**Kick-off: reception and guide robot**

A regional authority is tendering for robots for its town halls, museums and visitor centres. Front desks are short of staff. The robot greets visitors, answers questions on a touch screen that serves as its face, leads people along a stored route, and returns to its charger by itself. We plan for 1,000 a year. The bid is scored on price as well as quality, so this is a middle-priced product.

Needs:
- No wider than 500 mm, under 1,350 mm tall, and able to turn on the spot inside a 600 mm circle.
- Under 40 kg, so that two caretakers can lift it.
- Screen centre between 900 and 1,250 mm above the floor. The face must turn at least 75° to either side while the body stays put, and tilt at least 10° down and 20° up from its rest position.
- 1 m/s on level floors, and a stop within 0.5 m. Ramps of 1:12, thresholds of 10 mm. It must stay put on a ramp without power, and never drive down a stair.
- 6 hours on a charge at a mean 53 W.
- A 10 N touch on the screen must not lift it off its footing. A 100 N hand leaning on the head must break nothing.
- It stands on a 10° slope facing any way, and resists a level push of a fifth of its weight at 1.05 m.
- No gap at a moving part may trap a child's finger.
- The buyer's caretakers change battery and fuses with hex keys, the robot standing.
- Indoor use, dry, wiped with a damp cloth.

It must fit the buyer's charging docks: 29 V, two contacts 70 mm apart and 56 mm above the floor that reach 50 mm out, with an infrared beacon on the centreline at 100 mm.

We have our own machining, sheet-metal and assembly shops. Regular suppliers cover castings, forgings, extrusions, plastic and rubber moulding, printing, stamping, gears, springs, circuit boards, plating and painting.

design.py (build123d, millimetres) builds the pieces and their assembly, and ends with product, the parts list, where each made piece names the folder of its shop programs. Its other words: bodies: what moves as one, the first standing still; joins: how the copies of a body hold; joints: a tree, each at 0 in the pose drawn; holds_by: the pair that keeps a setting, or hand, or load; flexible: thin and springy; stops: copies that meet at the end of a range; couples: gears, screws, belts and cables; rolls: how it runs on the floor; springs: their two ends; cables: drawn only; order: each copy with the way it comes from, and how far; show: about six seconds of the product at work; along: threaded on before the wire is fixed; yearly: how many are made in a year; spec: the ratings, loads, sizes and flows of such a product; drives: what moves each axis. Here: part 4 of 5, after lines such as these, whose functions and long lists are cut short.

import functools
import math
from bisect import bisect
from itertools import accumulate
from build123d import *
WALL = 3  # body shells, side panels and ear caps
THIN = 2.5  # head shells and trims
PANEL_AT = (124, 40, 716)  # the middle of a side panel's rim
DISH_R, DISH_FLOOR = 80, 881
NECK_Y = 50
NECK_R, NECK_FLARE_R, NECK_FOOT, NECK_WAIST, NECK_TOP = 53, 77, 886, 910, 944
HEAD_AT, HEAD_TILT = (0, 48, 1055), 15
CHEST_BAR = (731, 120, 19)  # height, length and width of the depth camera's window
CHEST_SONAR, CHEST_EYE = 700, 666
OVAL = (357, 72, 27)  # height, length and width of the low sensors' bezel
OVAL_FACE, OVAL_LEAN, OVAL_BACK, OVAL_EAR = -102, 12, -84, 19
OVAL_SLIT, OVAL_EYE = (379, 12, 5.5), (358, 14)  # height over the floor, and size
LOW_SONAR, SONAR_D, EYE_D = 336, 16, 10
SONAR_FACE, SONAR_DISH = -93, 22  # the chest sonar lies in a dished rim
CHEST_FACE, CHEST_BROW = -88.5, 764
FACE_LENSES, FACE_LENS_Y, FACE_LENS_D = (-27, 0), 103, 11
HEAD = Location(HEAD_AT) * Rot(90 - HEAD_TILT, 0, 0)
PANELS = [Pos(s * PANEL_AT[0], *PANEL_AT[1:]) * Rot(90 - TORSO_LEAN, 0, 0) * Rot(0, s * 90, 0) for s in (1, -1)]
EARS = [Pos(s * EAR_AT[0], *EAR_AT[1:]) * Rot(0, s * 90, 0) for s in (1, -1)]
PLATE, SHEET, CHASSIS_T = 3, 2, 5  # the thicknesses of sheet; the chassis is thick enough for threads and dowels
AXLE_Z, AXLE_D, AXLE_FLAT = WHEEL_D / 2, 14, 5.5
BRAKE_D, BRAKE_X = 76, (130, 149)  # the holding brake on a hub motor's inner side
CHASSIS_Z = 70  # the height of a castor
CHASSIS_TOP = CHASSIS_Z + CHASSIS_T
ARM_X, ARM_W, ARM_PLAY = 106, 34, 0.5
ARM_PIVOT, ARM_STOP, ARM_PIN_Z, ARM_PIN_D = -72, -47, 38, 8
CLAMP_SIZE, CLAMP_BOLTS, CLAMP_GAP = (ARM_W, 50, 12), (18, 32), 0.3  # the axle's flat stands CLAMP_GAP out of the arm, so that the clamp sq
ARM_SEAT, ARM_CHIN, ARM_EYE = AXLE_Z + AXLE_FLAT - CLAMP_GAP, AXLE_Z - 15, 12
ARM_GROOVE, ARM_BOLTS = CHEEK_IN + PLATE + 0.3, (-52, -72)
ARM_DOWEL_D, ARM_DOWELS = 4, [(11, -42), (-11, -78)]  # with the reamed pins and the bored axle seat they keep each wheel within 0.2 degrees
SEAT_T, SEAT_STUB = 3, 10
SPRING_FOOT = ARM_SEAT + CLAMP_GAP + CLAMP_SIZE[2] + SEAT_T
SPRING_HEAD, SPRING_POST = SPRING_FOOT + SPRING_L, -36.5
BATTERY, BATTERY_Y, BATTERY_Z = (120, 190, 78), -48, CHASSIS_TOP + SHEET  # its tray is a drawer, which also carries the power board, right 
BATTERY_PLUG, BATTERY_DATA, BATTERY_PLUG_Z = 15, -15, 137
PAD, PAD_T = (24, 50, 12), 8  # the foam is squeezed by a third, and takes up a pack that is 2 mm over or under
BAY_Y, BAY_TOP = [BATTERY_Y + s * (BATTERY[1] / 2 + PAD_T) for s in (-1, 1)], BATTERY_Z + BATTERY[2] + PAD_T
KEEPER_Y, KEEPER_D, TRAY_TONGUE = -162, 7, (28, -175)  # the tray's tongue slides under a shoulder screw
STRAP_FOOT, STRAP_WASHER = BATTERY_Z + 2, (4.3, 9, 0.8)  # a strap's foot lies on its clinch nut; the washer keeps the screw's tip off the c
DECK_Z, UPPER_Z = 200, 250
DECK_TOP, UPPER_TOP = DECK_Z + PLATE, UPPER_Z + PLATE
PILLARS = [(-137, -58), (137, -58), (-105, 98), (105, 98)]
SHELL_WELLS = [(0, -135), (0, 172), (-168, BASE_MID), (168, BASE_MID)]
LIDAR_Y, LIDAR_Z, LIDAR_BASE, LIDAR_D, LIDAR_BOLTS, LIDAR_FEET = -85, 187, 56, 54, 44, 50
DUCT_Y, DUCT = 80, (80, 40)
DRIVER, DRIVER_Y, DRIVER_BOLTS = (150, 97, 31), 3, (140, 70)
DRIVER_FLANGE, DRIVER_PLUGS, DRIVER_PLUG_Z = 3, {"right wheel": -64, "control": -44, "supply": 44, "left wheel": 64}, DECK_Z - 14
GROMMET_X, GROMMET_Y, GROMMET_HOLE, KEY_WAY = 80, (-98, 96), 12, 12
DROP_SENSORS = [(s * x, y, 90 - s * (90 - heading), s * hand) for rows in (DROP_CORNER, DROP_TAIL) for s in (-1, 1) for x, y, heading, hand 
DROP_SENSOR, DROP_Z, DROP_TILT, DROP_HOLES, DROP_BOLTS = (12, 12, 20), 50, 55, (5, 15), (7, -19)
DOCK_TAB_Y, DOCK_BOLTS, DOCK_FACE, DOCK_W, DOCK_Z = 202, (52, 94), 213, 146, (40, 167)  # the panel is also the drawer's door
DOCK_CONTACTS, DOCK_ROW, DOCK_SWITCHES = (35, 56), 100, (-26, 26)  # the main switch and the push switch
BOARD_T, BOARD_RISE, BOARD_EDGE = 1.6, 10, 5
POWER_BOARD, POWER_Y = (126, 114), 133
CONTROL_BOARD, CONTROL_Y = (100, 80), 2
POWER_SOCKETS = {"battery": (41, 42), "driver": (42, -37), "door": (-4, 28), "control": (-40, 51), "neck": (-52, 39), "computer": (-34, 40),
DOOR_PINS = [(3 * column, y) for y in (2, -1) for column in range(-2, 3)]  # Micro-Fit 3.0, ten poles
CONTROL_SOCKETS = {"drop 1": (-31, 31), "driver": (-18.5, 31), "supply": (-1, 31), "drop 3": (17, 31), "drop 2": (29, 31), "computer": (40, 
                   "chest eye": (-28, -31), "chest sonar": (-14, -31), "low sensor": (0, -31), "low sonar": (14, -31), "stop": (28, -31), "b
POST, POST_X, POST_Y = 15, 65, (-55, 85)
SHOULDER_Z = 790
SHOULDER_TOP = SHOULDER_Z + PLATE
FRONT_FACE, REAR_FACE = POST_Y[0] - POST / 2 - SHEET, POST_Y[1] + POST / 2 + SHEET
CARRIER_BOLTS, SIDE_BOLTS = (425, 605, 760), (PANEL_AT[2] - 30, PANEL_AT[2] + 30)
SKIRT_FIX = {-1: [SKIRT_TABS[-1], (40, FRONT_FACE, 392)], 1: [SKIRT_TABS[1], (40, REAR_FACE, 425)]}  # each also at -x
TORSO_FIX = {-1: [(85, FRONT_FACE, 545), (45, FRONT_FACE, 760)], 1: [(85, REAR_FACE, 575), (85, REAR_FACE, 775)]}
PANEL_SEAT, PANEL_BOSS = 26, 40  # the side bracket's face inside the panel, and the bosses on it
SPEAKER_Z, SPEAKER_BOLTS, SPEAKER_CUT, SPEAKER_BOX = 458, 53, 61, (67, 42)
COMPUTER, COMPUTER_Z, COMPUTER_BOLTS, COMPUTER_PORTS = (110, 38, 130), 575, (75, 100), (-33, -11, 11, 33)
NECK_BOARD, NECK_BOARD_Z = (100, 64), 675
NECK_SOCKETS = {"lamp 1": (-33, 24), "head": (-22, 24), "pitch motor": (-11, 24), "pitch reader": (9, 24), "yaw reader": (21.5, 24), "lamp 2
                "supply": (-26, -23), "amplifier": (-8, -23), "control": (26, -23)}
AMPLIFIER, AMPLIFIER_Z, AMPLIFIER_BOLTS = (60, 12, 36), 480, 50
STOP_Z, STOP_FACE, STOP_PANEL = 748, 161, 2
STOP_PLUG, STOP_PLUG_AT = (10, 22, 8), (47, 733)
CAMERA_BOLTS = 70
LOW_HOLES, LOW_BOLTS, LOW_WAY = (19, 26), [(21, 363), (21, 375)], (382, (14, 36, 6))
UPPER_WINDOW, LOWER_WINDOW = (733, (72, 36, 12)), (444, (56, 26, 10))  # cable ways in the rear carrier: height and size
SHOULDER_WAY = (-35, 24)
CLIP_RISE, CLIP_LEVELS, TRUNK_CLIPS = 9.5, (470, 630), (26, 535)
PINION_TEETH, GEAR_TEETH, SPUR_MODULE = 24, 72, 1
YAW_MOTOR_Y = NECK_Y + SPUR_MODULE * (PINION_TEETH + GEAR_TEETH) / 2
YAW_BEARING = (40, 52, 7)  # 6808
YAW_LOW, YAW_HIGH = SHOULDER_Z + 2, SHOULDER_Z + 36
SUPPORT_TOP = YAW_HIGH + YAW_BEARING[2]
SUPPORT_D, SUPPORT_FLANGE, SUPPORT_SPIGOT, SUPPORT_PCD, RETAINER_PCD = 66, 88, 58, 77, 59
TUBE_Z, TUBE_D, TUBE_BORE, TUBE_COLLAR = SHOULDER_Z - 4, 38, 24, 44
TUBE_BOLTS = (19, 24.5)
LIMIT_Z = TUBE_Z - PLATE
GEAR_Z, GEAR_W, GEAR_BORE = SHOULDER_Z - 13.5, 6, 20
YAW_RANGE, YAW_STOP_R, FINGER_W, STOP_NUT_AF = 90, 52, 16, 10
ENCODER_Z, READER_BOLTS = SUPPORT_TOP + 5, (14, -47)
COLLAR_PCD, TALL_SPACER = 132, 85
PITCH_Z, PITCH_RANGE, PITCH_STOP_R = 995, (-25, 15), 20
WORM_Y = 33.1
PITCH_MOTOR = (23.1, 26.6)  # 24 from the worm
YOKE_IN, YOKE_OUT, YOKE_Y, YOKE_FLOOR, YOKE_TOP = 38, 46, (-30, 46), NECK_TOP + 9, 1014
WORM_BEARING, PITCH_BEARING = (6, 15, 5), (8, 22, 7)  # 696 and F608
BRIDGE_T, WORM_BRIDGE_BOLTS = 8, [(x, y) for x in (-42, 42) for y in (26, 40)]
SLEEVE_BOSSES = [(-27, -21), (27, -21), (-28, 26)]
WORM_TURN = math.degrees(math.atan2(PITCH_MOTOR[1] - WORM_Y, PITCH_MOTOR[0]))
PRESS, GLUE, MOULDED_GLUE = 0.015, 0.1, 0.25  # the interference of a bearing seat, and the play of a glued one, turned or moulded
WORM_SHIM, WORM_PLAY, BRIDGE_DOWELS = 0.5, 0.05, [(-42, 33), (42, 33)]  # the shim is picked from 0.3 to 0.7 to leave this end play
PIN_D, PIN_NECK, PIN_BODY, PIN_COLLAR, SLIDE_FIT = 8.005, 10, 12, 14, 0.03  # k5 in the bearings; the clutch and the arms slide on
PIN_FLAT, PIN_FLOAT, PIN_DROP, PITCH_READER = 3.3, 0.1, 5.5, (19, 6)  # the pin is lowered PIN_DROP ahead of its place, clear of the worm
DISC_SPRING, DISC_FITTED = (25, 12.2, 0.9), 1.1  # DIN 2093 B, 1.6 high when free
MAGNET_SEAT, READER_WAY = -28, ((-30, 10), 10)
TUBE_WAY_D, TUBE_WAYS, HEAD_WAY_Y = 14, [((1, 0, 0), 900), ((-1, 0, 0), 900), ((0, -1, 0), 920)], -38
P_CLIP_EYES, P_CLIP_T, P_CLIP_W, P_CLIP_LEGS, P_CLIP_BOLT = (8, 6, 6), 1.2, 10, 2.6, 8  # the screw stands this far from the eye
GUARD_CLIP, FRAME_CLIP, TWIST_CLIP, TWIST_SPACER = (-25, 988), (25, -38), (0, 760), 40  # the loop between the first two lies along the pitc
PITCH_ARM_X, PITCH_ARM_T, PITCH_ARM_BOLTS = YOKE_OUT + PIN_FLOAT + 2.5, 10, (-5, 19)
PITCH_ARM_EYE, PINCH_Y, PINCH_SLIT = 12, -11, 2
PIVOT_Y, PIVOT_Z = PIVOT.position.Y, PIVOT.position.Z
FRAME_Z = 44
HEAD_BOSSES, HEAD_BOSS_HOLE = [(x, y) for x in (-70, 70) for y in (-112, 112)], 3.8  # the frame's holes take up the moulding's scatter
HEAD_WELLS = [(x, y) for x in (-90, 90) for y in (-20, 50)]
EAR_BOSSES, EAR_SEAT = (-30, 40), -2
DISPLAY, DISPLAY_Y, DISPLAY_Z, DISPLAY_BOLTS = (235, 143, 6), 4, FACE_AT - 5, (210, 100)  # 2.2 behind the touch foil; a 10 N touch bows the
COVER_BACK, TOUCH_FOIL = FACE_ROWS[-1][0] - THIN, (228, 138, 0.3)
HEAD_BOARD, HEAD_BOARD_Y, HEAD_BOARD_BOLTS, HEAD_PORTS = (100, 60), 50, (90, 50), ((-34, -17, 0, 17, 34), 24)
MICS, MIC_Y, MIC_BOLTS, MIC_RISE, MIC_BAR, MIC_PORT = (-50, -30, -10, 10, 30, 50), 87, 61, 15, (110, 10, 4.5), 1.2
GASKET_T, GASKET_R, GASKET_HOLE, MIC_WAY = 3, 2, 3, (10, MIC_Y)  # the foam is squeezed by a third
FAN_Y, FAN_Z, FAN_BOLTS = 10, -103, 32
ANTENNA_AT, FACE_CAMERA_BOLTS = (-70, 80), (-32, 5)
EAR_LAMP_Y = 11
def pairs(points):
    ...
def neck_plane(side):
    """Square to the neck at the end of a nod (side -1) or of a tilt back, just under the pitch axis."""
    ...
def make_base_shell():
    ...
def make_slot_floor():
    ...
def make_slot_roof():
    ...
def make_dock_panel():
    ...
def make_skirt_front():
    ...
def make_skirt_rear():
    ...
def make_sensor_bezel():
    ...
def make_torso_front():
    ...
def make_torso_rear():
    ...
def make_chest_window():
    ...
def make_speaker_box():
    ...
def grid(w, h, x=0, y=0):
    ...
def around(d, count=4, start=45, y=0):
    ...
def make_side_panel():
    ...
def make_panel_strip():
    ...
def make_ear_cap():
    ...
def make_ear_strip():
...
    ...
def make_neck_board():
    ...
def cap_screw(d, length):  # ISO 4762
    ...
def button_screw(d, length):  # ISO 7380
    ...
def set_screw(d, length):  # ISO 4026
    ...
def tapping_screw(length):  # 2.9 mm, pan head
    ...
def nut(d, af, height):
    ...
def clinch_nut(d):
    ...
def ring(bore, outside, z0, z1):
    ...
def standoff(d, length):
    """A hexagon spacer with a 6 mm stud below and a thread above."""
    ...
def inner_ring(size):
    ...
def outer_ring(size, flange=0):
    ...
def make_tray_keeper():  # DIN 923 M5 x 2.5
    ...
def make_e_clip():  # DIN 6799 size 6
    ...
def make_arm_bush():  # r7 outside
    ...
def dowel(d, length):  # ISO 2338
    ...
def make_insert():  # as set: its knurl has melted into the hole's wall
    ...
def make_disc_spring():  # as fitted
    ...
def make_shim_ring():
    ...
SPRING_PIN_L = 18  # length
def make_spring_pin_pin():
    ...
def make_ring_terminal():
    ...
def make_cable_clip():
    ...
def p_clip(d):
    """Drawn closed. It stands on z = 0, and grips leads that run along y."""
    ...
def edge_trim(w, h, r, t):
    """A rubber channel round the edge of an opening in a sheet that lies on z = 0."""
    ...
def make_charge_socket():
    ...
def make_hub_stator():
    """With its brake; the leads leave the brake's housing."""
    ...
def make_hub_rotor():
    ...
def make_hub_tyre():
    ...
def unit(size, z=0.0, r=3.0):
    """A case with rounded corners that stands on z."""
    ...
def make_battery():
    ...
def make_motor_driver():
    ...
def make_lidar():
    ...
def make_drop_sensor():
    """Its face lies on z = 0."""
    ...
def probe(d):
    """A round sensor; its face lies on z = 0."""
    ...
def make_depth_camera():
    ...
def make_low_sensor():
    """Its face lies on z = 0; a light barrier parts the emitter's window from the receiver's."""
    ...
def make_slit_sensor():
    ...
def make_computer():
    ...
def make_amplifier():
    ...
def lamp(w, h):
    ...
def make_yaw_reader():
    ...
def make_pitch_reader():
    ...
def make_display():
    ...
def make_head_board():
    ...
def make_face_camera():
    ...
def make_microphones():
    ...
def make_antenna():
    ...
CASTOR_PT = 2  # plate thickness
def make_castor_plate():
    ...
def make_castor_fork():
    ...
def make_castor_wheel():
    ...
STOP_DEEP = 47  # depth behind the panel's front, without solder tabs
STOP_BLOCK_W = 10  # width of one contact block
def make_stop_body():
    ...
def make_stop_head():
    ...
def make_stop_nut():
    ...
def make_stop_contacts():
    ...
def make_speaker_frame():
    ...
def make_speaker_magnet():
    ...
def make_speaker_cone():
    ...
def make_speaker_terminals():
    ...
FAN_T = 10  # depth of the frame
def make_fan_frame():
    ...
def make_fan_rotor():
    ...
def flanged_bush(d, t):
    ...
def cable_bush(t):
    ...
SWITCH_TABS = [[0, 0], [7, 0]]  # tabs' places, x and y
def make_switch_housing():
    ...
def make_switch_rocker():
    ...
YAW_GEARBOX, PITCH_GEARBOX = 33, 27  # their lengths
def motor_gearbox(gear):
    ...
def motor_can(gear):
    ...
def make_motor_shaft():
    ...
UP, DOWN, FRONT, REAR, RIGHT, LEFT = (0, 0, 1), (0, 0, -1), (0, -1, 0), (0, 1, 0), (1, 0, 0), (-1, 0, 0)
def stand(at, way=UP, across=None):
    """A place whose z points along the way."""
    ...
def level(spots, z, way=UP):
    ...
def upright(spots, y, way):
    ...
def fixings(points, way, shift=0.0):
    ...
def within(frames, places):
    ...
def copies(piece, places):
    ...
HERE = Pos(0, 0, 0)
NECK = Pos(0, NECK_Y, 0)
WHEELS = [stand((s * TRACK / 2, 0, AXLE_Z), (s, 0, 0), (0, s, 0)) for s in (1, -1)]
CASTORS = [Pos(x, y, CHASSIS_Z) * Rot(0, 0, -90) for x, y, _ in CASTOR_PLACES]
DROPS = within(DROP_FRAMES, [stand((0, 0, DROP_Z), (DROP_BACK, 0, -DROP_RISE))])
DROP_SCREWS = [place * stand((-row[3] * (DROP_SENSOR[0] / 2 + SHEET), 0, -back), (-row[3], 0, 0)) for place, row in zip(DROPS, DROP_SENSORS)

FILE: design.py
STRAPS = [Pos(x, 0, 0) for x, _ in STRAP_SPOTS]
PAD_Z = BATTERY_Z + BATTERY[2] / 2 - 6
PADS = within(STRAPS, [stand((0, BAY_Y[0], PAD_Z), REAR)]) + within(STRAPS, [stand((0, BAY_Y[1], PAD_Z), FRONT), *level([(0, BATTERY_Y - 60), (0, BATTERY_Y + 60)], BAY_TOP, DOWN)])
POWER_AT = Pos(0, POWER_Y, CHASSIS_TOP + BOARD_RISE)
CONTROL_AT = Pos(0, CONTROL_Y, UPPER_TOP + BOARD_RISE)
NECK_BOARD_AT = stand((0, REAR_FACE + BOARD_RISE, NECK_BOARD_Z), REAR, LEFT)
SPEAKER_AT = stand((0, FRONT_FACE, SPEAKER_Z), FRONT)
STOP_AT = stand((0, STOP_FACE, STOP_Z), REAR, LEFT)
SIDES = [HERE, Pos(0, 0, 2 * PANEL_AT[2]) * Rot(0, 180, 0)]
HALF_TOOTH = 180 / PINION_TEETH
YAW_MOTOR = Pos(0, YAW_MOTOR_Y, SHOULDER_TOP) * Rot(0, 180, 0)
YAW_PINION = YAW_MOTOR * Rot(0, 0, HALF_TOOTH)
PITCH_MOTOR_AT = NECK * Pos(*PITCH_MOTOR, MOTOR_FACE)
PITCH_PINION = PITCH_MOTOR_AT * Rot(0, 0, WORM_TURN + 90 + HALF_TOOTH)
WORM_AT = NECK * Pos(0, WORM_Y, 0) * Rot(0, 0, WORM_TURN)
PINIONS = [YAW_PINION * Pos(0, 0, PLATE + 0.5), PITCH_PINION * Pos(0, 0, YOKE_FLOOR - MOTOR_FACE), WORM_AT * Pos(0, 0, YOKE_FLOOR)]
PIN_AT = HEAD * stand((0, PIVOT_Y, PIVOT_Z), RIGHT, (0, 1, 0))
PITCH_ARMS = [PIN_AT * Pos(0, 0, z) for z in (PITCH_ARM_X, -PIN_END)]
PITCH_BEARINGS = [stand((s * PIN_SHOULDER, NECK_Y, PITCH_Z), (s, 0, 0)) for s in (1, -1)]
WORM_BEARINGS = level([(0, NECK_Y + WORM_Y)], WORM_FOOT) + level([(0, NECK_Y + WORM_Y)], YOKE_TOP)
YAW_BEARINGS = [NECK * Pos(0, 0, z) for z in (YAW_LOW, YAW_HIGH)]
HEAD_EARS = within(HEAD, EARS)
MIC_AT = HEAD * Pos(0, MIC_Y, FRAME_Z + SHEET + MIC_RISE)
FAN_AT = HEAD * Pos(0, FAN_Y, FAN_Z) * Rot(0, 0, 180)
SWITCH_AT, PUSH_AT = upright([(x, DOCK_ROW) for x in DOCK_SWITCHES], DOCK_FACE, REAR)
CONTACT_Y = DOCK_FACE - THIN - 4.7  # the face of a contact's nut
CLIP_POSTS = [(-POST_X, POST_Y[0] + POST / 2, REAR), (-POST_X, POST_Y[1] - POST / 2, FRONT), (POST_X, POST_Y[1] - POST / 2, FRONT)]
P_CLIPS = [stand((TWIST_CLIP[0], REAR_FACE - SHEET - TWIST_SPACER, TWIST_CLIP[1]), FRONT), NECK * stand((GUARD_CLIP[0], YOKE_Y[0] - SHEET, GUARD_CLIP[1]), FRONT), HEAD * stand((*FRAME_CLIP, FRAME_Z), DOWN)]
SLIT_FACE = OVAL_FACE + 3 + (OVAL_SLIT[0] - OVAL[0]) * math.tan(math.radians(OVAL_LEAN))
SONARS = [stand((0, SONAR_FACE - 0.4, CHEST_SONAR), FRONT), stand((0, OVAL_FACE - 1.5, LOW_SONAR), FRONT)]
EYES = [stand((0, -98, CHEST_EYE), FRONT), stand((0, DOCK_FACE + 1, DOCK_ROW), REAR)]


def radial(place, z, r):
    """A set screw or pin that comes in along a piece's x."""
    return place * stand((r, 0, z), RIGHT)


if __name__ == "__main__":
    assembly = Compound(children=[
        HERE * make_chassis(),  # Chassis-1
        *copies(dowel(ARM_DOWEL_D, CHASSIS_T + PLATE), level(ARM_DOWEL_SPOTS, CHASSIS_Z - PLATE)),  # Arm dowel
        *copies(cable_bush(CHASSIS_T), level(GROMMET_SPOTS, CHASSIS_TOP)),  # Grommet
        *copies(make_hub_stator(), WHEELS),  # Hub stator
        *copies(make_hub_rotor(), WHEELS),  # Hub rotor
        *copies(make_hub_tyre(), WHEELS),  # Hub tyre
        *copies(make_wheel_arm(), ARMS),  # Wheel arm
        *copies(make_axle_clamp(), within(ARMS, [stand((0, 0, ARM_SEAT + CLAMP_GAP), DOWN)])),  # Axle clamp
        *copies(cap_screw(6, 30), within(ARMS, level(grid(*CLAMP_BOLTS), ARM_CHIN, DOWN))),  # Clamp screw
        *copies(make_arm_bush(), within(ARMS, [stand((s * ARM_W / 2, ARM_PIVOT, ARM_PIN_Z), (s, 0, 0)) for s in (1, -1)])),  # Arm bush
        *copies(make_arm_bracket(), ARMS),  # Arm bracket
        *copies(clinch_nut(5), level(ARM_BOLT_SPOTS, CHASSIS_Z - PLATE, DOWN)),  # Arm nut
        *copies(make_arm_pin(), within(ARMS, [stand((0, y, ARM_PIN_Z), RIGHT) for y in (ARM_PIVOT, ARM_STOP)])),  # Arm pin
        *copies(make_e_clip(), within(ARMS, [stand((s * (ARM_GROOVE + 0.05), y, ARM_PIN_Z), (s, 0, 0), DOWN) for y in (ARM_PIVOT, ARM_STOP) for s in (1, -1)])),  # Pin clip
        *copies(make_spring_seat(), within(ARMS, [stand((0, 0, SPRING_FOOT - SEAT_T)), stand((0, 0, SPRING_HEAD + SEAT_T), DOWN)])),  # Spring seat
        *copies(make_wheel_spring(), within(ARMS, [Pos(0, 0, SPRING_FOOT)])),  # Wheel spring
        *copies(make_spring_bracket(), ARMS),  # Spring bracket
        *copies(cap_screw(5, 16), level(ARM_BOLT_SPOTS, CHASSIS_TOP + PLATE)),  # Bridge screw
        *copies(make_castor_plate(), CASTOR_PLATES),  # Castor plate
        *copies(make_castor_fork(), CASTORS),  # Castor fork
        *copies(make_castor_wheel(), CASTORS),  # Castor wheel
        *copies(button_screw(5, 8), level(CASTOR_SPOTS, CHASSIS_Z - CASTOR_PT, DOWN)),  # Castor screw
        *copies(make_drop_sensor(), DROPS),  # Drop sensor
        *copies(make_drop_bracket(), DROP_BRACKETS),  # Drop bracket
        *copies(button_screw(3, 6), DROP_SCREWS + level(DROP_SPOTS, CHASSIS_Z - SHEET, DOWN)),  # Drop screw
        Pos(0, KEEPER_Y, CHASSIS_TOP) * make_tray_keeper(),  # Tray keeper-1
        HERE * make_battery_tray(),  # Battery tray-1
        *copies(clinch_nut(4), upright(STRAP_SPOTS, BAY_Y[0], REAR) + upright(pairs([DOCK_BOLTS]), DOCK_TAB_Y - SHEET, FRONT) + level(FOOT_SPOTS, BATTERY_Z)),  # Base nut
        *copies(clinch_nut(5), level(TRAY_SPOTS, BATTERY_Z)),  # Tray nut
        *copies(ring(3, CLINCH_HOLE[3], 0, BOARD_RISE), level(board_spots(POWER_BOARD, POWER_Y), CHASSIS_TOP)),  # Tray standoff
        *copies(button_screw(5, 10), level(TRAY_SPOTS, CHASSIS_Z, DOWN)),  # Tray screw
        Pos(0, BATTERY_Y, BATTERY_Z) * make_battery(),  # Battery-1
        *copies(make_battery_strap(), STRAPS),  # Battery strap
        *copies(unit(PAD), PADS),  # Battery pad
        *copies(button_screw(4, 6), upright(STRAP_SPOTS, BAY_Y[0] - 2 * SHEET, FRONT) + level(FOOT_SPOTS, STRAP_FOOT + SHEET + STRAP_WASHER[2])),  # Strap screw
        *copies(ring(*STRAP_WASHER[:2], 0, STRAP_WASHER[2]), level(FOOT_SPOTS, STRAP_FOOT + SHEET)),  # Strap washer
        POWER_AT * make_power_board(),  # Power board-1
        CONTROL_AT * make_control_board(),  # Control board-1
        NECK_BOARD_AT * make_neck_board(),  # Neck board-1
        *copies(standoff(3, 10), within(CONTROL_AT, level(board_spots(CONTROL_BOARD), -BOARD_RISE)) + within(NECK_BOARD_AT, level(board_spots(NECK_BOARD), -BOARD_RISE))),  # Board standoff
        *copies(button_screw(3, 6), within(POWER_AT, level(board_spots(POWER_BOARD), BOARD_T)) + within(CONTROL_AT, level(board_spots(CONTROL_BOARD), BOARD_T)) + within(NECK_BOARD_AT, level(board_spots(NECK_BOARD), BOARD_T))),  # Board screw
        HERE * make_dock_panel(),  # Dock panel-1
        *copies(make_dock_contact(), upright(pairs([DOCK_CONTACTS]), DOCK_FACE, REAR)),  # Dock contact
        *copies(nut(5, 8, 4.7), upright(pairs([DOCK_CONTACTS]), DOCK_FACE - THIN, FRONT)),  # Contact nut
        *copies(make_ring_terminal(), [stand((x, CONTACT_Y, z), FRONT, UP) for x, z in pairs([DOCK_CONTACTS])]),  # Contact lug
        *copies(nut(5, 8, 2.5), upright(pairs([DOCK_CONTACTS]), CONTACT_Y - 0.75, FRONT)),  # Lock nut
        SWITCH_AT * make_switch_housing(),  # Main switch-1
        SWITCH_AT * make_switch_rocker(),  # Main switch rocker-1
        PUSH_AT * make_switch_housing(),  # Push switch-1
        PUSH_AT * make_switch_rocker(),  # Push switch rocker-1
        stand((0, DOCK_FACE, DOCK_CONTACTS[1]), REAR) * make_charge_socket(),  # Charge socket-1
        stand((0, DOCK_FACE - THIN, DOCK_CONTACTS[1]), FRONT) * nut(8, 13, 4),  # Socket nut-1
        *copies(probe(EYE_D), EYES),  # Infrared eye
        *copies(button_screw(4, 8), upright(pairs([DOCK_BOLTS]), DOCK_TAB_Y + WALL, REAR)),  # Dock screw
        *copies(make_pillar(), level(PILLARS, CHASSIS_TOP)),  # Pillar
        *copies(cap_screw(6, 16), level(PILLARS, CHASSIS_Z, DOWN)),  # Pillar screw
        HERE * make_deck(),  # Deck-1
        *copies(clinch_nut(4), level(SHELL_WELLS, DECK_Z, DOWN) + level(LIDAR_SPOTS + DRIVER_SPOTS, DECK_TOP)),  # Deck nut
        *copies(edge_trim(*DUCT, 15, PLATE), [Pos(0, DUCT_Y, z) for z in (DECK_Z, UPPER_Z)]),  # Duct trim
        stand((0, DRIVER_Y, DECK_Z), DOWN) * make_motor_driver(),  # Motor driver-1
        *copies(button_screw(4, 10), level(DRIVER_SPOTS, DECK_Z - DRIVER_FLANGE, DOWN)),  # Driver screw
        HERE * make_lidar_bracket(),  # Lidar bracket-1
        Pos(0, LIDAR_Y, LIDAR_Z) * make_lidar(),  # Lidar-1
        *copies(button_screw(3, 6), level(grid(LIDAR_BOLTS, LIDAR_BOLTS, y=LIDAR_Y), LIDAR_Z - SHEET, DOWN)),  # Lidar screw
        *copies(button_screw(4, 8), level(LIDAR_SPOTS, DECK_Z - SHEET, DOWN)),  # Bracket screw
        HERE * make_base_shell(),  # Base shell-1
        *copies(button_screw(4, 8), level(SHELL_WELLS, DECK_TOP + WALL)),  # Base screw
        HERE * make_slot_floor(),  # Slot floor-1
        *copies(make_slot_post(), level(PILLARS, DECK_TOP)),  # Slot post
        HERE * make_slot_roof(),  # Slot roof-1
        HERE * make_upper_deck(),  # Upper deck-1
        *copies(cap_screw(6, 65), level(PILLARS, UPPER_TOP)),  # Deck bolt
        *copies(make_frame_post(), level(POST_SPOTS, UPPER_TOP)),  # Frame post
        *copies(cap_screw(5, 16), level(POST_SPOTS, UPPER_Z, DOWN) + level(POST_SPOTS, SHOULDER_TOP)),  # Post screw
        *copies(clinch_nut(4), fixings(SKIRT_FIX[1][:1], FRONT, PLATE) + fixings(SKIRT_FIX[1][1:] + TORSO_FIX[1], FRONT, SHEET)),  # Shell nut
        HERE * make_front_carrier(),  # Front carrier-1
        HERE * make_rear_carrier(),  # Rear carrier-1
        *copies(button_screw(4, 10), upright(CARRIER_SPOTS, FRONT_FACE, FRONT) + upright(CARRIER_SPOTS, REAR_FACE, REAR)),  # Carrier screw
        *copies(clinch_nut(3), upright(CARRIER_NUTS, REAR_FACE - SHEET, FRONT)),  # Carrier nut
        stand((0, REAR_FACE, UPPER_WINDOW[0]), FRONT) * edge_trim(*UPPER_WINDOW[1], SHEET),  # Upper trim-1
        stand((0, REAR_FACE, LOWER_WINDOW[0]), FRONT) * edge_trim(*LOWER_WINDOW[1], SHEET),  # Lower trim-1
        *copies(make_cable_clip(), [stand((x, y, z), way) for x, y, way in CLIP_POSTS for z in CLIP_LEVELS] + upright(pairs([TRUNK_CLIPS]), REAR_FACE, REAR)),  # Cable clip

        *copies(cable_bush(SHEET), upright(CHEST_WAYS, FRONT_FACE, FRONT)),  # Carrier grommet
        SPEAKER_AT * make_speaker_frame(),  # Speaker frame-1
        SPEAKER_AT * make_speaker_magnet(),  # Speaker magnet-1
        SPEAKER_AT * make_speaker_cone(),  # Speaker cone-1
        SPEAKER_AT * make_speaker_terminals(),  # Speaker terminals-1
        stand((0, FRONT_FACE + SHEET, SPEAKER_Z), REAR) * make_speaker_box(),  # Speaker box-1
        *copies(tapping_screw(13), within(SPEAKER_AT, level(grid(SPEAKER_BOLTS, SPEAKER_BOLTS), 0.8))),  # Speaker screw
        stand((0, FRONT_FACE, CHEST_BAR[0]), FRONT) * make_depth_camera(),  # Depth camera-1
        HERE * make_sensor_bracket(),  # Sensor bracket-1
        *copies(clinch_nut(3), upright(LOW_BOLTS, FRONT_FACE - SHEET, FRONT)),  # Sensor nut
        LOW_AT * make_low_sensor(),  # Low sensor-1
        *copies(button_screw(3, 6), upright(pairs([(CAMERA_BOLTS / 2, CHEST_BAR[0])]) + LOW_BOLTS, FRONT_FACE + SHEET, REAR) + within(LOW_AT, [stand((x + SHEET, y, z), RIGHT) for x, y, z in LOW_SPOTS])),  # Sensor screw
        stand((0, REAR_FACE - SHEET, COMPUTER_Z), FRONT) * make_computer(),  # Computer-1
        *copies(button_screw(4, 8), upright(grid(*COMPUTER_BOLTS, y=COMPUTER_Z), REAR_FACE, REAR)),  # Computer screw
        stand((0, REAR_FACE, AMPLIFIER_Z), REAR) * make_amplifier(),  # Amplifier-1
        *copies(button_screw(3, 6), upright(pairs([(AMPLIFIER_BOLTS / 2, AMPLIFIER_Z)]), REAR_FACE + 2, REAR)),  # Amplifier screw
        *copies(unit(STOP_PLUG, r=1), upright(pairs([STOP_PLUG_AT]), REAR_FACE, REAR)),  # Stop plug
        *copies(make_side_bracket(), SIDES),  # Side bracket
        *copies(button_screw(4, 10), within(SIDES, [stand((POST_X + POST / 2 + SHEET, y, z), RIGHT) for y in POST_Y for z in SIDE_BOLTS])),  # Side screw
        *copies(lamp(36, 44), within(SIDES, [stand((SIDE_WEB, PANEL_AT[1] + 2, PANEL_AT[2]), RIGHT)])),  # Panel lamp
        *copies(make_side_panel(), PANELS),  # Side panel
        *copies(make_panel_strip(), PANELS),  # Panel strip
        *copies(make_insert(), within(PANELS, level([(0, -PANEL_BOSS), (0, PANEL_BOSS)], PANEL_SEAT, DOWN))),  # Panel insert
        *copies(button_screw(3, 8), within(PANELS, level([(0, -PANEL_BOSS), (0, PANEL_BOSS)], PANEL_SEAT - SHEET, DOWN))),  # Panel screw
        HERE * make_shoulder_plate(),  # Shoulder plate-1
        *copies(clinch_nut(4), level(SHOULDER_NUTS, SHOULDER_Z, DOWN)),  # Shoulder nut
        Pos(0, SHOULDER_WAY[0], SHOULDER_Z) * edge_trim(SHOULDER_WAY[1], SHOULDER_WAY[1], SHOULDER_WAY[1] / 2, PLATE),  # Shoulder trim-1
        NECK * make_neck_support(),  # Neck support-1
        *copies(cap_screw(4, 12), level(around(SUPPORT_PCD, y=NECK_Y), SHOULDER_TOP + 6)),  # Support screw
        *copies(outer_ring(YAW_BEARING), YAW_BEARINGS),  # Yaw bearing outer
        *copies(inner_ring(YAW_BEARING), YAW_BEARINGS),  # Yaw bearing inner
        NECK * Pos(0, 0, YAW_LOW + YAW_BEARING[2]) * make_outer_spacer(),  # Outer spacer-1
        NECK * Pos(0, 0, YAW_LOW + YAW_BEARING[2]) * make_inner_spacer(),  # Inner spacer-1
        NECK * Pos(0, 0, SUPPORT_TOP) * make_bearing_retainer(),  # Bearing retainer-1
        *copies(cap_screw(3, 8), level(around(RETAINER_PCD, y=NECK_Y), SUPPORT_TOP + SHEET)),  # Retainer screw
        NECK * make_yaw_tube(),  # Yaw tube-1
        NECK * make_yaw_gear(),  # Yaw gear-1
        NECK * Pos(0, 0, TUBE_Z) * make_end_spacer(),  # End spacer-1
        NECK * Pos(0, 0, LIMIT_Z) * make_limit_plate(),  # Limit plate-1
        NECK * Pos(0, 0, GEAR_Z - SHEET) * make_clamp_ring(),  # Clamp ring-1
        *copies(cap_screw(3, 20), level(grid(*TUBE_BOLTS, y=NECK_Y), GEAR_Z - SHEET, DOWN)),  # Gear screw
        *copies(cap_screw(6, 12), level(YAW_STOPS, SHOULDER_TOP)),  # Stop screw
        *copies(nut(6, STOP_NUT_AF, 9), level(YAW_STOPS, SHOULDER_Z, DOWN)),  # Yaw stop
        YAW_MOTOR * motor_gearbox(YAW_GEARBOX),  # Yaw gearbox-1
        YAW_MOTOR * motor_can(YAW_GEARBOX),  # Yaw motor-1
        YAW_PINION * make_motor_shaft(),  # Yaw motor shaft-1
        PITCH_MOTOR_AT * motor_gearbox(PITCH_GEARBOX),  # Pitch gearbox-1
        PITCH_MOTOR_AT * motor_can(PITCH_GEARBOX),  # Pitch motor-1
        PITCH_PINION * make_motor_shaft(),  # Pitch motor shaft-1
        *copies(button_screw(3, 8), within(NECK, level(MOTOR_SPOTS, YOKE_FLOOR))),  # Motor screw
        *copies(button_screw(3, 6), within(YAW_MOTOR, level(around(MOTOR_PCD), PLATE))),  # Yaw motor screw
        *copies(make_pinion(), PINIONS),  # Pinion
        *copies(set_screw(3, 4), [radial(p, PINION_SCREW, SHAFT_FLAT + 4) for p in PINIONS]),  # Pinion screw
        NECK * Pos(0, 0, ENCODER_Z) * ring(TUBE_D + GLUE, 52, 0, 6),  # Yaw magnet-1
        Pos(0, NECK_Y + READER_BOLTS[1], ENCODER_Z) * make_yaw_reader(),  # Yaw reader-1
        *copies(standoff(3, 45), level(READER_SPOTS, SHOULDER_TOP)),  # Reader standoff
        *copies(button_screw(3, 8), level(READER_SPOTS, ENCODER_Z + 3)),  # Yaw reader screw
        *copies(standoff(4, 85), level(around(COLLAR_PCD, y=NECK_Y), SHOULDER_TOP)),  # Collar spacer
        HERE * make_skirt_front(),  # Skirt front-1
        HERE * make_skirt_rear(),  # Skirt rear-1
        HERE * make_torso_front(),  # Torso front-1
        HERE * make_torso_rear(),  # Torso rear-1
        *copies(make_insert(), fixings(SKIRT_FIX[-1] + TORSO_FIX[-1], REAR)),  # Shell insert
        *copies(button_screw(3, 8), fixings(SKIRT_FIX[-1][:1], REAR, PLATE) + fixings(SKIRT_FIX[-1][1:] + TORSO_FIX[-1], REAR, SHEET)),  # Front shell screw
        *copies(button_screw(4, 10), fixings(SKIRT_FIX[1] + TORSO_FIX[1], REAR, WALL)),  # Rear shell screw
        HERE * make_sensor_bezel(),  # Sensor bezel-1
        *copies(tapping_screw(9.5), fixings([(OVAL_EAR, OVAL_BACK, OVAL[0])], REAR)),  # Bezel screw
        stand((0, SLIT_FACE, OVAL_SLIT[0]), FRONT) * make_slit_sensor(),  # Slit sensor-1
        *copies(probe(SONAR_D), SONARS),  # Sonar
        stand((0, CHEST_FACE + SHEET, CHEST_BAR[0]), FRONT) * make_chest_window(),  # Chest window-1
        STOP_AT * make_stop_body(),  # Stop button body-1
        STOP_AT * make_stop_head(),  # Stop button head-1
        STOP_AT * make_stop_nut(),  # Stop button nut-1
        STOP_AT * make_stop_contacts(),  # Stop button contacts-1
        HERE * make_collar(),  # Collar-1
        *copies(button_screw(4, 10), level(around(COLLAR_PCD, y=NECK_Y), DISH_FLOOR)),  # Collar screw
        NECK * make_pitch_yoke(),  # Pitch yoke-1
        *copies(cap_screw(3, 16), level(grid(*TUBE_BOLTS, y=NECK_Y), YOKE_FLOOR)),  # Yoke screw
        *copies(outer_ring(WORM_BEARING), WORM_BEARINGS),  # Worm bearing outer
        *copies(inner_ring(WORM_BEARING), WORM_BEARINGS),  # Worm bearing inner
        WORM_AT * make_worm(),  # Worm-1
        WORM_AT * Pos(0, 0, WORM_NECK) * make_shim_ring(),  # Worm shim-1
        *copies(dowel(DOWEL_D, 12), within(NECK, level(BRIDGE_DOWELS, YOKE_TOP - DOWEL_DEEP))),  # Bridge dowel
        NECK * Pos(*READER_WAY[0], YOKE_FLOOR) * flanged_bush(READER_WAY[1], YOKE_FLOOR - NECK_TOP),  # Yoke bush-1
        *copies(flanged_bush(TUBE_WAY_D, (TUBE_D - TUBE_BORE) / 2), within(NECK, [stand(Vector(0, 0, z) + Vector(way) * TUBE_D / 2, way) for way, z in TUBE_WAYS])),  # Tube bush
        NECK * make_gear_guard(),  # Gear guard-1
        NECK * stand((GUARD_SPOT[0], YOKE_Y[0], GUARD_SPOT[1]), REAR) * clinch_nut(4),  # Guard nut-1
        *copies(button_screw(3, 6), within(NECK, [stand((x, y - SHEET, z), FRONT) for x, y, z in GUARD_BOLTS])),  # Guard screw
        stand((TWIST_SPOT[0], REAR_FACE, TWIST_SPOT[1]), REAR) * clinch_nut(4),  # Clip nut-1
        stand((TWIST_SPOT[0], REAR_FACE - SHEET, TWIST_SPOT[1]), FRONT) * standoff(4, TWIST_SPACER),  # Clip spacer-1
        P_CLIPS[0] * p_clip(P_CLIP_EYES[0]),  # Twist clip-1
        *copies(p_clip(P_CLIP_EYES[1]), P_CLIPS[1:]),  # Loop clip
        *copies(button_screw(4, 8), [p * Pos(eye / 2 + P_CLIP_BOLT, 0, P_CLIP_LEGS) for p, eye in zip(P_CLIPS, P_CLIP_EYES)]),  # Clip screw
        NECK * make_worm_bridge(),  # Worm bridge-1
        *copies(cap_screw(3, 16), within(NECK, level(WORM_BRIDGE_BOLTS, YOKE_TOP + BRIDGE_T))),  # Worm bridge screw
        *copies(outer_ring(PITCH_BEARING, 25), PITCH_BEARINGS),  # Pitch bearing outer
        *copies(inner_ring(PITCH_BEARING), PITCH_BEARINGS),  # Pitch bearing inner
        PIN_AT * make_pitch_pin(),  # Pitch pin-1
        PIN_AT * make_worm_wheel(),  # Worm wheel-1
        PIN_AT * make_clutch_hub(),  # Clutch hub-1
        PIN_AT * Pos(0, 0, -CLUTCH_FACE - PLATE) * make_clutch_plate(),  # Clutch plate-1
        PIN_AT * stand((0, 0, -CLUTCH_FACE - PLATE), DOWN) * make_disc_spring(),  # Clutch spring-1
        PIN_AT * stand((0, 0, -CLUTCH_FACE - PLATE - DISC_FITTED), DOWN) * nut(PIN_BODY, 18, 6),  # Clutch nut-1
        radial(PIN_AT, CROSS_PIN_Z, SPRING_PIN_L / 2) * Rot(0, 0, 90) * make_spring_pin_pin(),  # Cross pin-1
        PIN_AT * Pos(0, 0, MAGNET_SEAT) * ring(PIN_NECK + GLUE, 20, -6, 0),  # Pitch magnet-1
        stand((-YOKE_IN, NECK_Y + PITCH_READER[0], PITCH_Z), RIGHT) * make_pitch_reader(),  # Pitch reader-1
        *copies(button_screw(3, 12), [stand((-YOKE_OUT, NECK_Y + y, z), LEFT) for y, z in READER_HOLES]),  # Pitch reader screw
        *copies(ring(8.1, 12, 0, 1), [p * Pos(0, 0, PITCH_BEARING[2]) for p in PITCH_BEARINGS]),  # Pitch shim
        *copies(make_pitch_arm(), PITCH_ARMS),  # Pitch arm
        *copies(set_screw(5, 8), [radial(p, PITCH_ARM_T / 2, PIN_FLAT + 8) for p in PITCH_ARMS]),  # Arm screw
        *copies(cap_screw(4, 20), [p * stand((PITCH_ARM_EYE, PINCH_Y, PITCH_ARM_T / 2), RIGHT) for p in PITCH_ARMS]),  # Pinch screw
        *copies(dowel(4, 16), [p * Pos(*ARM_DOWEL, z) for p, z in zip(PITCH_ARMS, (-7, 1))]),  # Stop dowel
        NECK * make_neck_sleeve(),  # Neck sleeve-1
        *copies(tapping_screw(19), within(NECK, level(SLEEVE_BOSSES, YOKE_FLOOR))),  # Sleeve screw
        NECK * make_nape_hood(),  # Nape hood-1
        NECK * make_throat_hood(),  # Throat hood-1
        *copies(button_screw(3, 8), within(NECK, [stand((x, y + side * THIN, z), (0, side, 0)) for side in (1, -1) for x, y, z in hood_bolts(side)])),  # Hood screw
        HEAD * make_head_frame(),  # Head frame-1
        *copies(cap_screw(4, 10), within(HEAD, level(ARM_SPOTS, FRAME_Z + SHEET))),  # Frame screw
        *copies(clinch_nut(4), within(HEAD, level(HEAD_WELLS + [ANTENNA_AT, FRAME_SPOT], FRAME_Z + SHEET))),  # Frame nut
        *copies(clinch_nut(3), within(HEAD, level(MIC_SPOTS, FRAME_Z, DOWN))),  # Shelf nut
        HEAD * Pos(*MIC_WAY, FRAME_Z + SHEET) * cable_bush(SHEET),  # Frame grommet-1
        *copies(standoff(4, 85), within(HEAD, level(HEAD_WELLS, FRAME_Z, DOWN))),  # Head spacer
        HEAD * stand((0, HEAD_BOARD_Y, FRAME_Z), DOWN) * make_head_board(),  # Head board-1
        *copies(button_screw(3, 6), within(HEAD, level(grid(*HEAD_BOARD_BOLTS, y=HEAD_BOARD_Y), FRAME_Z + SHEET))),  # Head board screw
        HEAD * Pos(sum(FACE_LENSES) / 2, FACE_LENS_Y, FRAME_Z + SHEET) * make_face_camera(),  # Face camera-1
        *copies(button_screw(3, 6), within(HEAD, level([(x, FACE_LENS_Y) for x in FACE_CAMERA_BOLTS], FRAME_Z, DOWN))),  # Camera screw
        *copies(standoff(3, MIC_RISE), within(HEAD, level(MIC_SPOTS, FRAME_Z + SHEET))),  # Microphone standoff
        MIC_AT * make_microphones(),  # Microphones-1
        MIC_AT * Pos(0, 0, MIC_BAR[2]) * make_microphone_gasket(),  # Microphone gasket-1
        *copies(button_screw(3, 6), within(MIC_AT, level(pairs([(MIC_BOLTS, 0)]), BOARD_T))),  # Microphone screw
        HEAD * stand((*ANTENNA_AT, FRAME_Z), DOWN) * make_antenna(),  # Antenna-1
        *copies(lamp(30, 16), within(HEAD, [stand((s * WING_X, EAR_LAMP_Y, 8), (s, 0, 0)) for s in (1, -1)])),  # Ear lamp
        *copies(make_ear_cap(), HEAD_EARS),  # Ear cap
        *copies(make_ear_strip(), HEAD_EARS),  # Ear strip
        *copies(make_ear_trim(), HEAD_EARS),  # Ear trim
        *copies(make_insert(), within(HEAD_EARS, level([(0, y) for y in EAR_BOSSES], EAR_SEAT, DOWN))),  # Ear insert
        *copies(button_screw(3, 8), within(HEAD_EARS, level([(0, y) for y in EAR_BOSSES], EAR_SEAT - SHEET, DOWN))),  # Ear screw
        HEAD * Pos(0, DISPLAY_Y, FRAME_Z + SHEET) * make_display(),  # Display-1
        *copies(button_screw(3, 8), within(HEAD, level(DISPLAY_SPOTS, FRAME_Z, DOWN))),  # Display screw
        HEAD * make_head_front(),  # Head front-1
        HEAD * make_face_cover(),  # Face cover-1
        HEAD * Pos(0, DISPLAY_Y, COVER_BACK) * unit(TOUCH_FOIL, -TOUCH_FOIL[2], 8),  # Touch foil-1
        *copies(ring(3, 4, -4, 0), within(HEAD, level(HEAD_BOSSES, FRAME_Z + SHEET, DOWN))),  # Head insert
        *copies(button_screw(3, 6), within(HEAD, level(HEAD_BOSSES, FRAME_Z, DOWN))),  # Head front screw
        HEAD * make_head_rear(),  # Head rear-1
        HEAD * neck_plane(-1).location * make_chin_lip(),  # Chin lip-1
        HEAD * neck_plane(1).location * make_nape_lip(),  # Nape lip-1
        *copies(button_screw(4, 10), within(HEAD, level(HEAD_WELLS, FRAME_Z - TALL_SPACER - WALL, DOWN))),  # Head rear screw
        FAN_AT * make_fan_frame(),  # Fan frame-1
        FAN_AT * make_fan_rotor(),  # Fan rotor-1
        *copies(tapping_screw(19), within(FAN_AT, level(grid(FAN_BOLTS, FAN_BOLTS), FAN_T))),  # Fan screw
    ])


# ---------------------------------------------------------------- the product
COUNT = {
    "Arm dowel": 4, "Grommet": 4, "Hub stator": 2, "Hub rotor": 2, "Hub tyre": 2, "Wheel arm": 2, "Axle clamp": 2, "Clamp screw": 8, "Arm bush": 4, "Arm bracket": 2, "Arm nut": 4,
    "Arm pin": 4, "Pin clip": 8, "Spring seat": 4, "Wheel spring": 2, "Spring bracket": 2, "Bridge screw": 4, "Castor plate": 4, "Castor fork": 4, "Castor wheel": 4,
    "Castor screw": 16, "Drop sensor": 6, "Drop bracket": 6, "Drop screw": 24, "Base nut": 6, "Tray nut": 2, "Tray standoff": 4, "Tray screw": 2, "Battery strap": 2, "Battery pad": 8,
    "Strap screw": 4, "Strap washer": 2, "Board standoff": 8, "Board screw": 12, "Dock contact": 2, "Contact nut": 2, "Contact lug": 2, "Lock nut": 2, "Infrared eye": 2, "Dock screw": 2, "Pillar": 4,
    "Pillar screw": 4, "Deck nut": 12, "Duct trim": 2, "Driver screw": 4, "Lidar screw": 4, "Bracket screw": 4, "Base screw": 4, "Slot post": 4, "Deck bolt": 4,
    "Frame post": 4, "Post screw": 8, "Shell nut": 8, "Carrier screw": 12, "Carrier nut": 6, "Cable clip": 8, "Carrier grommet": 2, "Speaker screw": 4, "Sensor nut": 2,
    "Sensor screw": 6, "Computer screw": 4, "Amplifier screw": 2, "Stop plug": 2, "Side bracket": 2, "Side screw": 8, "Panel lamp": 2, "Side panel": 2, "Panel strip": 2,
    "Panel insert": 4, "Panel screw": 4, "Shoulder nut": 8, "Support screw": 4, "Yaw bearing outer": 2, "Yaw bearing inner": 2, "Retainer screw": 4, "Gear screw": 4,
    "Stop screw": 2, "Yaw stop": 2, "Motor screw": 4, "Yaw motor screw": 4, "Pinion": 3, "Pinion screw": 3, "Reader standoff": 2, "Yaw reader screw": 2,
    "Collar spacer": 4, "Shell insert": 8, "Front shell screw": 8, "Rear shell screw": 8, "Bezel screw": 2, "Sonar": 2, "Collar screw": 4, "Yoke screw": 4,
    "Worm bearing outer": 2, "Worm bearing inner": 2, "Bridge dowel": 2, "Worm bridge screw": 4, "Pitch bearing outer": 2, "Pitch bearing inner": 2,
    "Pitch reader screw": 2, "Pitch shim": 2, "Pitch arm": 2, "Arm screw": 2, "Pinch screw": 2, "Stop dowel": 2, "Sleeve screw": 3, "Hood screw": 4, "Frame screw": 4,
    "Frame nut": 6, "Shelf nut": 2, "Head spacer": 4, "Head board screw": 4, "Camera screw": 2, "Microphone standoff": 2, "Microphone screw": 2, "Ear lamp": 2,
    "Ear cap": 2, "Ear strip": 2, "Ear trim": 2, "Ear insert": 4, "Ear screw": 4, "Display screw": 4, "Head insert": 4, "Head front screw": 4, "Head rear screw": 4,
    "Fan screw": 4, "Tube bush": 3, "Guard screw": 2, "Loop clip": 2, "Clip screw": 3,
}
HANDS, CORNERS = ((1, "left", 1), (2, "right", -1)), ("front left", "front right", "rear left", "rear right")
FORWARD, BACKWARD = ([0, s * math.cos(math.radians(HEAD_TILT)), -s * math.sin(math.radians(HEAD_TILT))] for s in (-1, 1))
CROWNWARD = [0, math.sin(math.radians(HEAD_TILT)), math.cos(math.radians(HEAD_TILT))]


def of(*names):
    """Copies by name: "Pin" is all of them, "Pin-2" one, "Pin-2..4" a run."""
    out = []
    for name in names:
        piece, _, run = name.rpartition("-") if "-" in name else (name, "", f"1..{COUNT.get(name, 1)}")
        first, _, last = run.partition("..")
        out += [f"{piece}-{k}" for k in range(int(first), int(last or first) + 1)]
    return out


def put(*names, way=None, travel=40, **more):
    step = {"put": [n for name in names for n in ([name] if name[0] == "@" else of(name))], **more}
    return step | {"from": list(way), "travel": travel} if way else step


def aside(name, way, travel, *steps):
    """A group that is built on the bench, and the step that fits it."""
    return [{"group": name, "steps": list(steps)}, put("@" + name, way=way, travel=travel)]


def joined(how, names, hosts):
    return [[a, b, how] for a, b in zip(of(names), of(hosts) * (len(of(names)) // len(of(hosts))))]


def thread(d, pitch, start, end, male=False):
    return {"male": male, "d": d, "pitch": pitch, "from": list(start), "to": list(end)}


def tapped_holes(spots, d, depth):
    return [thread(d, {3: 0.5, 4: 0.7}[d], (x, y, 0), (x, y, depth)) for x, y in spots]


def standoff_threads(d, length):
    pitch = {3: 0.5, 4: 0.7}[d]
    return [thread(d, pitch, (0, 0, 0), (0, 0, -6), male=True), thread(d, pitch, (0, 0, length), (0, 0, length - min(length - 3, 10)))]


def hinge(name, on, at, axis, moves=None, **more):
    return {"name": name, "type": "hinge", "on": on, "moves": moves or name, "at": list(at), "axis": list(axis), **more}


def along(place, way=RIGHT):
    """A piece's own direction, in the product."""
    return list((place * Pos(way)).position - place.position)


def lead(d, colour, *corners):
    """A cable along straight runs, bent at 3.6 diameters; a corner is a point on the base, or a (body, point) pair."""
    bodies, points = zip(*[c if isinstance(c, tuple) and len(c) == 2 else ("base", Vector(c)) for c in corners])
    ways = [(b - a).normalized() for a, b in zip(points, points[1:])]
    through = [(bodies[0], points[0], ways[0])]
    for body, corner, before, after in zip(bodies[1:], points[1:], ways, ways[1:]):
        cut = 3.6 * d * math.tan(math.radians(before.get_angle(after) / 2))
        through += [(body, corner - before * cut, before), (body, corner + after * cut, after)]
    through.append((bodies[-1], points[-1], ways[-1]))
    return {"d": d, "finish": colour + " rubber", "through": [[body, [round(v, 2) for v in at], [round(v, 4) for v in way]] for body, at, way in through]}


def on_neck(x, y, z):
    return "neck", Vector(x, NECK_Y + y, z)


def in_head(*at):
    return "head", (HEAD * Pos(*at)).position


def socket(board, spot, rise):
    """The pads of a socket, and the corner that a cable turns at above them."""
    return [(board * Pos(*spot, z)).position for z in (BOARD_T, rise)]


def at_power(name, z, pole=0.0):
    return socket(POWER_AT * Pos(pole, 0), POWER_SOCKETS[name], z - POWER_AT.position.Z)


def at_control(name, z, pole=0.0):
    return socket(CONTROL_AT * Pos(pole, 0), CONTROL_SOCKETS[name], z - CONTROL_AT.position.Z)


def at_neck_board(name):
    return socket(NECK_BOARD_AT, NECK_SOCKETS[name], 24)


def by_window(name, y=78, z=724):
    """From the neck board, forward through the rear carrier's upper window."""
    pad, corner = at_neck_board(name)
    return [pad, corner, (corner.X, corner.Y, z), (corner.X, y, z)]


def down_duct(name, y, z, top=300, shift=0, pole=0.0):
    """From the control board, down through the duct into the base."""
    pad, corner = at_control(name, top, pole)
    return [pad, corner, (corner.X + shift, y, top), (corner.X + shift, y, z)]


def to_door_plug(*pins):
    """From the dock panel, round a loop that lets it be laid aside, to poles of its one plug."""
    x, y = (sum(DOOR_PINS[pin - 1][k] for pin in pins) / len(pins) for k in (0, 1))
    pad, corner = socket(POWER_AT * Pos(x, y), POWER_SOCKETS["door"], 32 + y)
    turn, top = 108 + y, 148 - y
    return [(corner.X, 180, top), (corner.X, turn, top), (corner.X, turn, corner.Z), corner, pad]


def to_drop_sensor(k):
    """Two sensors share a socket. Their leads run beside the drawer, and down through a grommet."""
    x, y, *_ = DROP_SENSORS[k]
    side, flank, way = math.copysign(1, x), abs(x) > GROMMET_X, GROMMET_Y[y > 0]
    pole = 3 * (k % 2) - 1.5
    above = down_duct(f"drop {k // 2 + 1}", 70 - pole if y < 0 else 94, OVER_STRAPS, pole=pole)
    across = [(side * GROMMET_X + pole, above[-1][1], OVER_STRAPS)] * (y < 0)
    under = (side * 128, -90, 60) if flank else (side * 26, math.copysign(145, y), 62)
    back = [(DROPS[k] * Pos(0, 0, -DROP_SENSOR[2] - by)).position for by in (9, 0)]
    return [*above, *across, *[(side * GROMMET_X + pole, way, z) for z in (OVER_STRAPS, 55)], under, *back]


def from_hub(side, s, turn):
    """Out of a hub motor's brake housing, so many degrees behind its top."""
    y, z = math.sin(math.radians(turn)), math.cos(math.radians(turn))
    return [(f"{side} arm", Vector(s * sum(BRAKE_X) / 2, r * y, AXLE_Z + r * z)) for r in (BRAKE_D / 2, BRAKE_D / 2 + 22)]


def at_computer(port, side, z):
    x, y = COMPUTER_PORTS[port], REAR_FACE - SHEET - 18
    return [(x, y, COMPUTER_Z + side * (COMPUTER[2] / 2 - 6)), (x, y, z)]

def at_driver(name, y, pole=0.0):
    return [(DRIVER_PLUGS[name] + pole, v, DRIVER_PLUG_Z) for v in (y, DRIVER_Y + DRIVER[1] / 2 + 8)]


def at_head_board(port, row, z):
    return [in_head(HEAD_PORTS[0][port], HEAD_BOARD_Y + row * HEAD_PORTS[1], h) for h in (FRAME_Z - 12, z)]


def up_post(k, x=0.0):
    """Through the clips of a post."""
    post_x, face, way = CLIP_POSTS[k]
    return [(post_x + x, face + way[1] * CLIP_RISE, z) for z in (CLIP_LEVELS[0] - 70, CLIP_LEVELS[1] + 20)]


def up_carrier(side):
    """Through a clip on the rear carrier, and out to the neck board's lower sockets."""
    return [(side * TRUNK_CLIPS[0], y, z) for y, z in ((REAR_FACE + CLIP_RISE, 400), (REAR_FACE + CLIP_RISE, 560), (REAR_FACE + BOARD_RISE + 24, 610))]


def at_stop_plug(side, end, way, z):
    """The lower (way -1) or upper mouth of a plug, for the wire to the lower (end -1) or upper terminal, and the corner beyond it."""
    x, y = side * STOP_PLUG_AT[0] + 2 * end, REAR_FACE + STOP_PLUG[2] / 2
    return [(x, y, STOP_PLUG_AT[1] + way * STOP_PLUG[1] / 2), (x, y, z)]


def to_stop_plug(side, end):
    """Through the upper window."""
    x, y = side * 28 + end, REAR_FACE + STOP_PLUG[2] / 2
    return [(x, 76, 730), (x, y + 2, 730), (x, y + 2, 712), *at_stop_plug(side, end, -1, 712)[::-1]]


def to_stop_block(side, end):
    """From a plug to a contact block, by a loop that lets the rear shell come off far enough to part the plug."""
    (mouth, corner), x, back, top = at_stop_plug(side, end, 1, 750), side * STOP_BLOCK_W / 2, 142, STOP_Z + 29 * end
    return [mouth, corner, (corner[0], back, 750), (corner[0], back, 630), (side * 22 + end, back, 630), (side * 22 + end, back, top), (x, TERMINAL_Y, top), (x, TERMINAL_Y, STOP_Z + 13 * end)]


def through_clip(k, x, z, before, after):
    """The corners before and after a P-clip, for a lead that lies so far off the middle of its eye."""
    body, eye = ("base", "neck", "head")[k], P_CLIP_EYES[k]
    rising = -1 if k == 2 else 1
    return [(body, (P_CLIPS[k] * Pos(x, rising * y, eye / 2 + P_CLIP_T + z)).position) for y in (-before, after)]


def up_tube(x, z, top):
    """From the clip under the yaw tube up its bore, where the leads twist."""
    return [*through_clip(0, x, z, 16, 12), on_neck(x, -z, top)]


def through_neck(side, port):
    """Out of the tube's front, up outside the gear guard, and in a loop between two clips to the head."""
    x, z = 1.5 * side, TUBE_WAYS[2][1]
    return [*up_tube(x, 1.5, z), on_neck(x, HEAD_WAY_Y, z), on_neck(x, HEAD_WAY_Y, 952), *through_clip(1, x, 0, 12, 20), *through_clip(2, x, 0, 18, 14), in_head(HEAD_PORTS[0][port], -5, 14), *at_head_board(port, -1, 14)[::-1]]


# Rails:  25.6 V, 30 A    battery, through the 20 A fuse and two stop relays in series to the wheel driver (16 A peak) and the two brakes (0.8 A to open, 0.2 A to hold)
#         12 V, 3 A       behind the main switch: computer with lidar and depth camera (1.6 A), and the 5 V rail (0.2 A)
#         12 V, 3 A       behind the main switch: neck board, head board with display, touch foil, fan, camera and microphones, amplifier, lamps (2 A)
#         12 V, 3 A       behind the stop relays: both neck motors (1.5 A each at the drivers' limit)
#         5 V, 1 A        control board and its sensors (0.4 A)
#         29 V, 4 A       charging: dock contacts and jack, each behind a 7 A diode of its own on a cooling pour (1.8 W, junction under 90 C), then a 5 A fuse.
#                         The control board reads both inlets, and the pack's current over CAN: an inlet that is live without charging is a failed diode.
# Hub motors, with Hall sensors and encoders: wheel driver. Brakes: power board, switched by the control board. Yaw and pitch motors and their angle readers: neck board.
# Drop sensors, sonars, infrared eyes, low sensor, slit sensor: control board. Lidar, depth camera: computer. Face camera, microphones, touch foil, fan: head board.
# The wheels brake from 1 m/s in 0.6 s and 0.3 m, and down a 1:12 ramp from 0.8 m/s in the same distance. At that speed the low sensor and the depth camera each find a stair edge.
# The drop sensors' spots lead the front castors by 95 mm and the rear ones by 60. They alone guard turning, backing (0.2 m/s, 25 mm to stop with 50 ms of delay)
# and the 0.4 m/s (70 mm) that the robot is held to whenever the low sensor has no echo from the floor.
# Switching on: 10 ohm charges the driver's bus, and the relays close 0.1 s later on less than 2 V. The control board reads the link between them,
# which shows either contact if it has welded, and then keeps the brakes shut.
# Stop button: one contact tells the control board, which brakes the wheels; the other opens the relays' coils, whose capacitors hold them for 0.7 s,
# The push switch opens the relays and feeds the brakes straight from the battery, so that a robot that is stopped or off rolls freely; it shuts down with a tenth of its charge left for this.
# The battery, the wheel driver, the switches and the dock have a wire for each pole; every other lead is a sheathed cable with all its cores
BLACK, RED, GREY = "black", "red", "grey"
XT60 = ((-3.6, BLACK), (3.6, RED))
TERMINAL_Y = STOP_FACE - STOP_DEEP + 8
UNDER_DRIVER, OVER_STRAPS = 162, 174  # the two levels at which cables cross the drawer's way
PACK_END = BATTERY_Y + BATTERY[1] / 2 + 8
CABLES = [
    # supply and charging
    *[lead(3.5, colour, *[(BATTERY_PLUG, y, BATTERY_PLUG_Z - x) for y in (PACK_END, 90)], *at_power("battery", BATTERY_PLUG_Z - x, x)[::-1]) for x, colour in XT60],
    lead(2.5, GREY, *down_duct("battery", 72, OVER_STRAPS, 308, 10), (BATTERY_DATA, 84, BATTERY_PLUG_Z), (BATTERY_DATA, PACK_END, BATTERY_PLUG_Z)),
    *[lead(3.5, colour, *at_power("driver", 130, x), (DRIVER_PLUGS["supply"] + x, 135, 150), *at_driver("supply", 135, x)) for x, colour in XT60],
    *[lead(1.8, RED, (at + x, DOCK_FACE - 17, DOCK_ROW + 2), (at + x, DOCK_FACE - 26, 120), *to_door_plug(pin)) for at, pins in zip(DOCK_SWITCHES, ((3, 8), (9, 10))) for (x, _), pin in zip(SWITCH_TABS, pins)],
    *[lead(2.4, colour, (x, CONTACT_Y - 1.65, z + 11), (x, CONTACT_Y - 1.65, z + 26), (x * 1.15, DOCK_FACE - 19, z + 42), (x * 1.15, DOCK_FACE - 26, 124), *to_door_plug(pin))
      for (x, z), pin, colour in zip(pairs([DOCK_CONTACTS]), (1, 2), (RED, BLACK))],
    lead(3, BLACK, (0, DOCK_FACE - 11, DOCK_CONTACTS[1] + 3), (0, DOCK_FACE - 11, 80), (10, DOCK_FACE - 19, DOCK_ROW), *to_door_plug(4, 5)),
    lead(2.5, GREY, (0, DOCK_FACE - 12, DOCK_ROW), (0, DOCK_FACE - 28, DOCK_ROW), *to_door_plug(4, 6, 7)),  # the eye's ground is spliced to the jack's
    lead(3.5, RED, *at_power("computer", UNDER_DRIVER), (-22, 76, UNDER_DRIVER), (-22, 76, 330), *at_computer(0, -1, 400)[::-1]),
    lead(4.5, RED, *down_duct("supply", 68, 180, 292), *at_power("control", 180)[::-1]),
    lead(5, RED, *at_power("neck", 170), (22, 91, 170), (26, 91, 340), *up_carrier(1), *at_neck_board("supply")[::-1]),
    # wheels and brakes: each lead rises in a bow, which gives as its arm swings
    *[lead(5, BLACK, *from_hub(side, s, 0), (s * 150, 40, 160), (s * 115, 82, DRIVER_PLUG_Z), *at_driver(f"{side} wheel", 82)) for _, side, s in HANDS],
    *[lead(2.5, BLACK, *from_hub(side, s, 30), (s * 125, 76, 140), *at_power(f"{side} brake", 128)[::-1]) for _, side, s in HANDS],
    lead(3, GREY, *down_duct("driver", 84, DRIVER_PLUG_Z), *at_driver("control", 84)),
    # stop button
    *[lead(1.5, RED, *at_power("stop", UNDER_DRIVER, -1.25 * end), (-12 - end, 90, UNDER_DRIVER), (-12 - end, 90, 320 - end), *up_post(1, -end), *to_stop_plug(-1, end)) for end in (-1, 1)],
    *[lead(1.5, GREY, *at_control("stop", 310, end), *up_post(2, end), *to_stop_plug(1, end)) for end in (-1, 1)],
    *[lead(1.5, colour, *to_stop_block(side, end)) for side, colour in ((-1, RED), (1, GREY)) for end in (-1, 1)],
    # sensors of the base
    *[lead(2.5, GREY, *to_drop_sensor(k)) for k in range(len(DROP_SENSORS))],
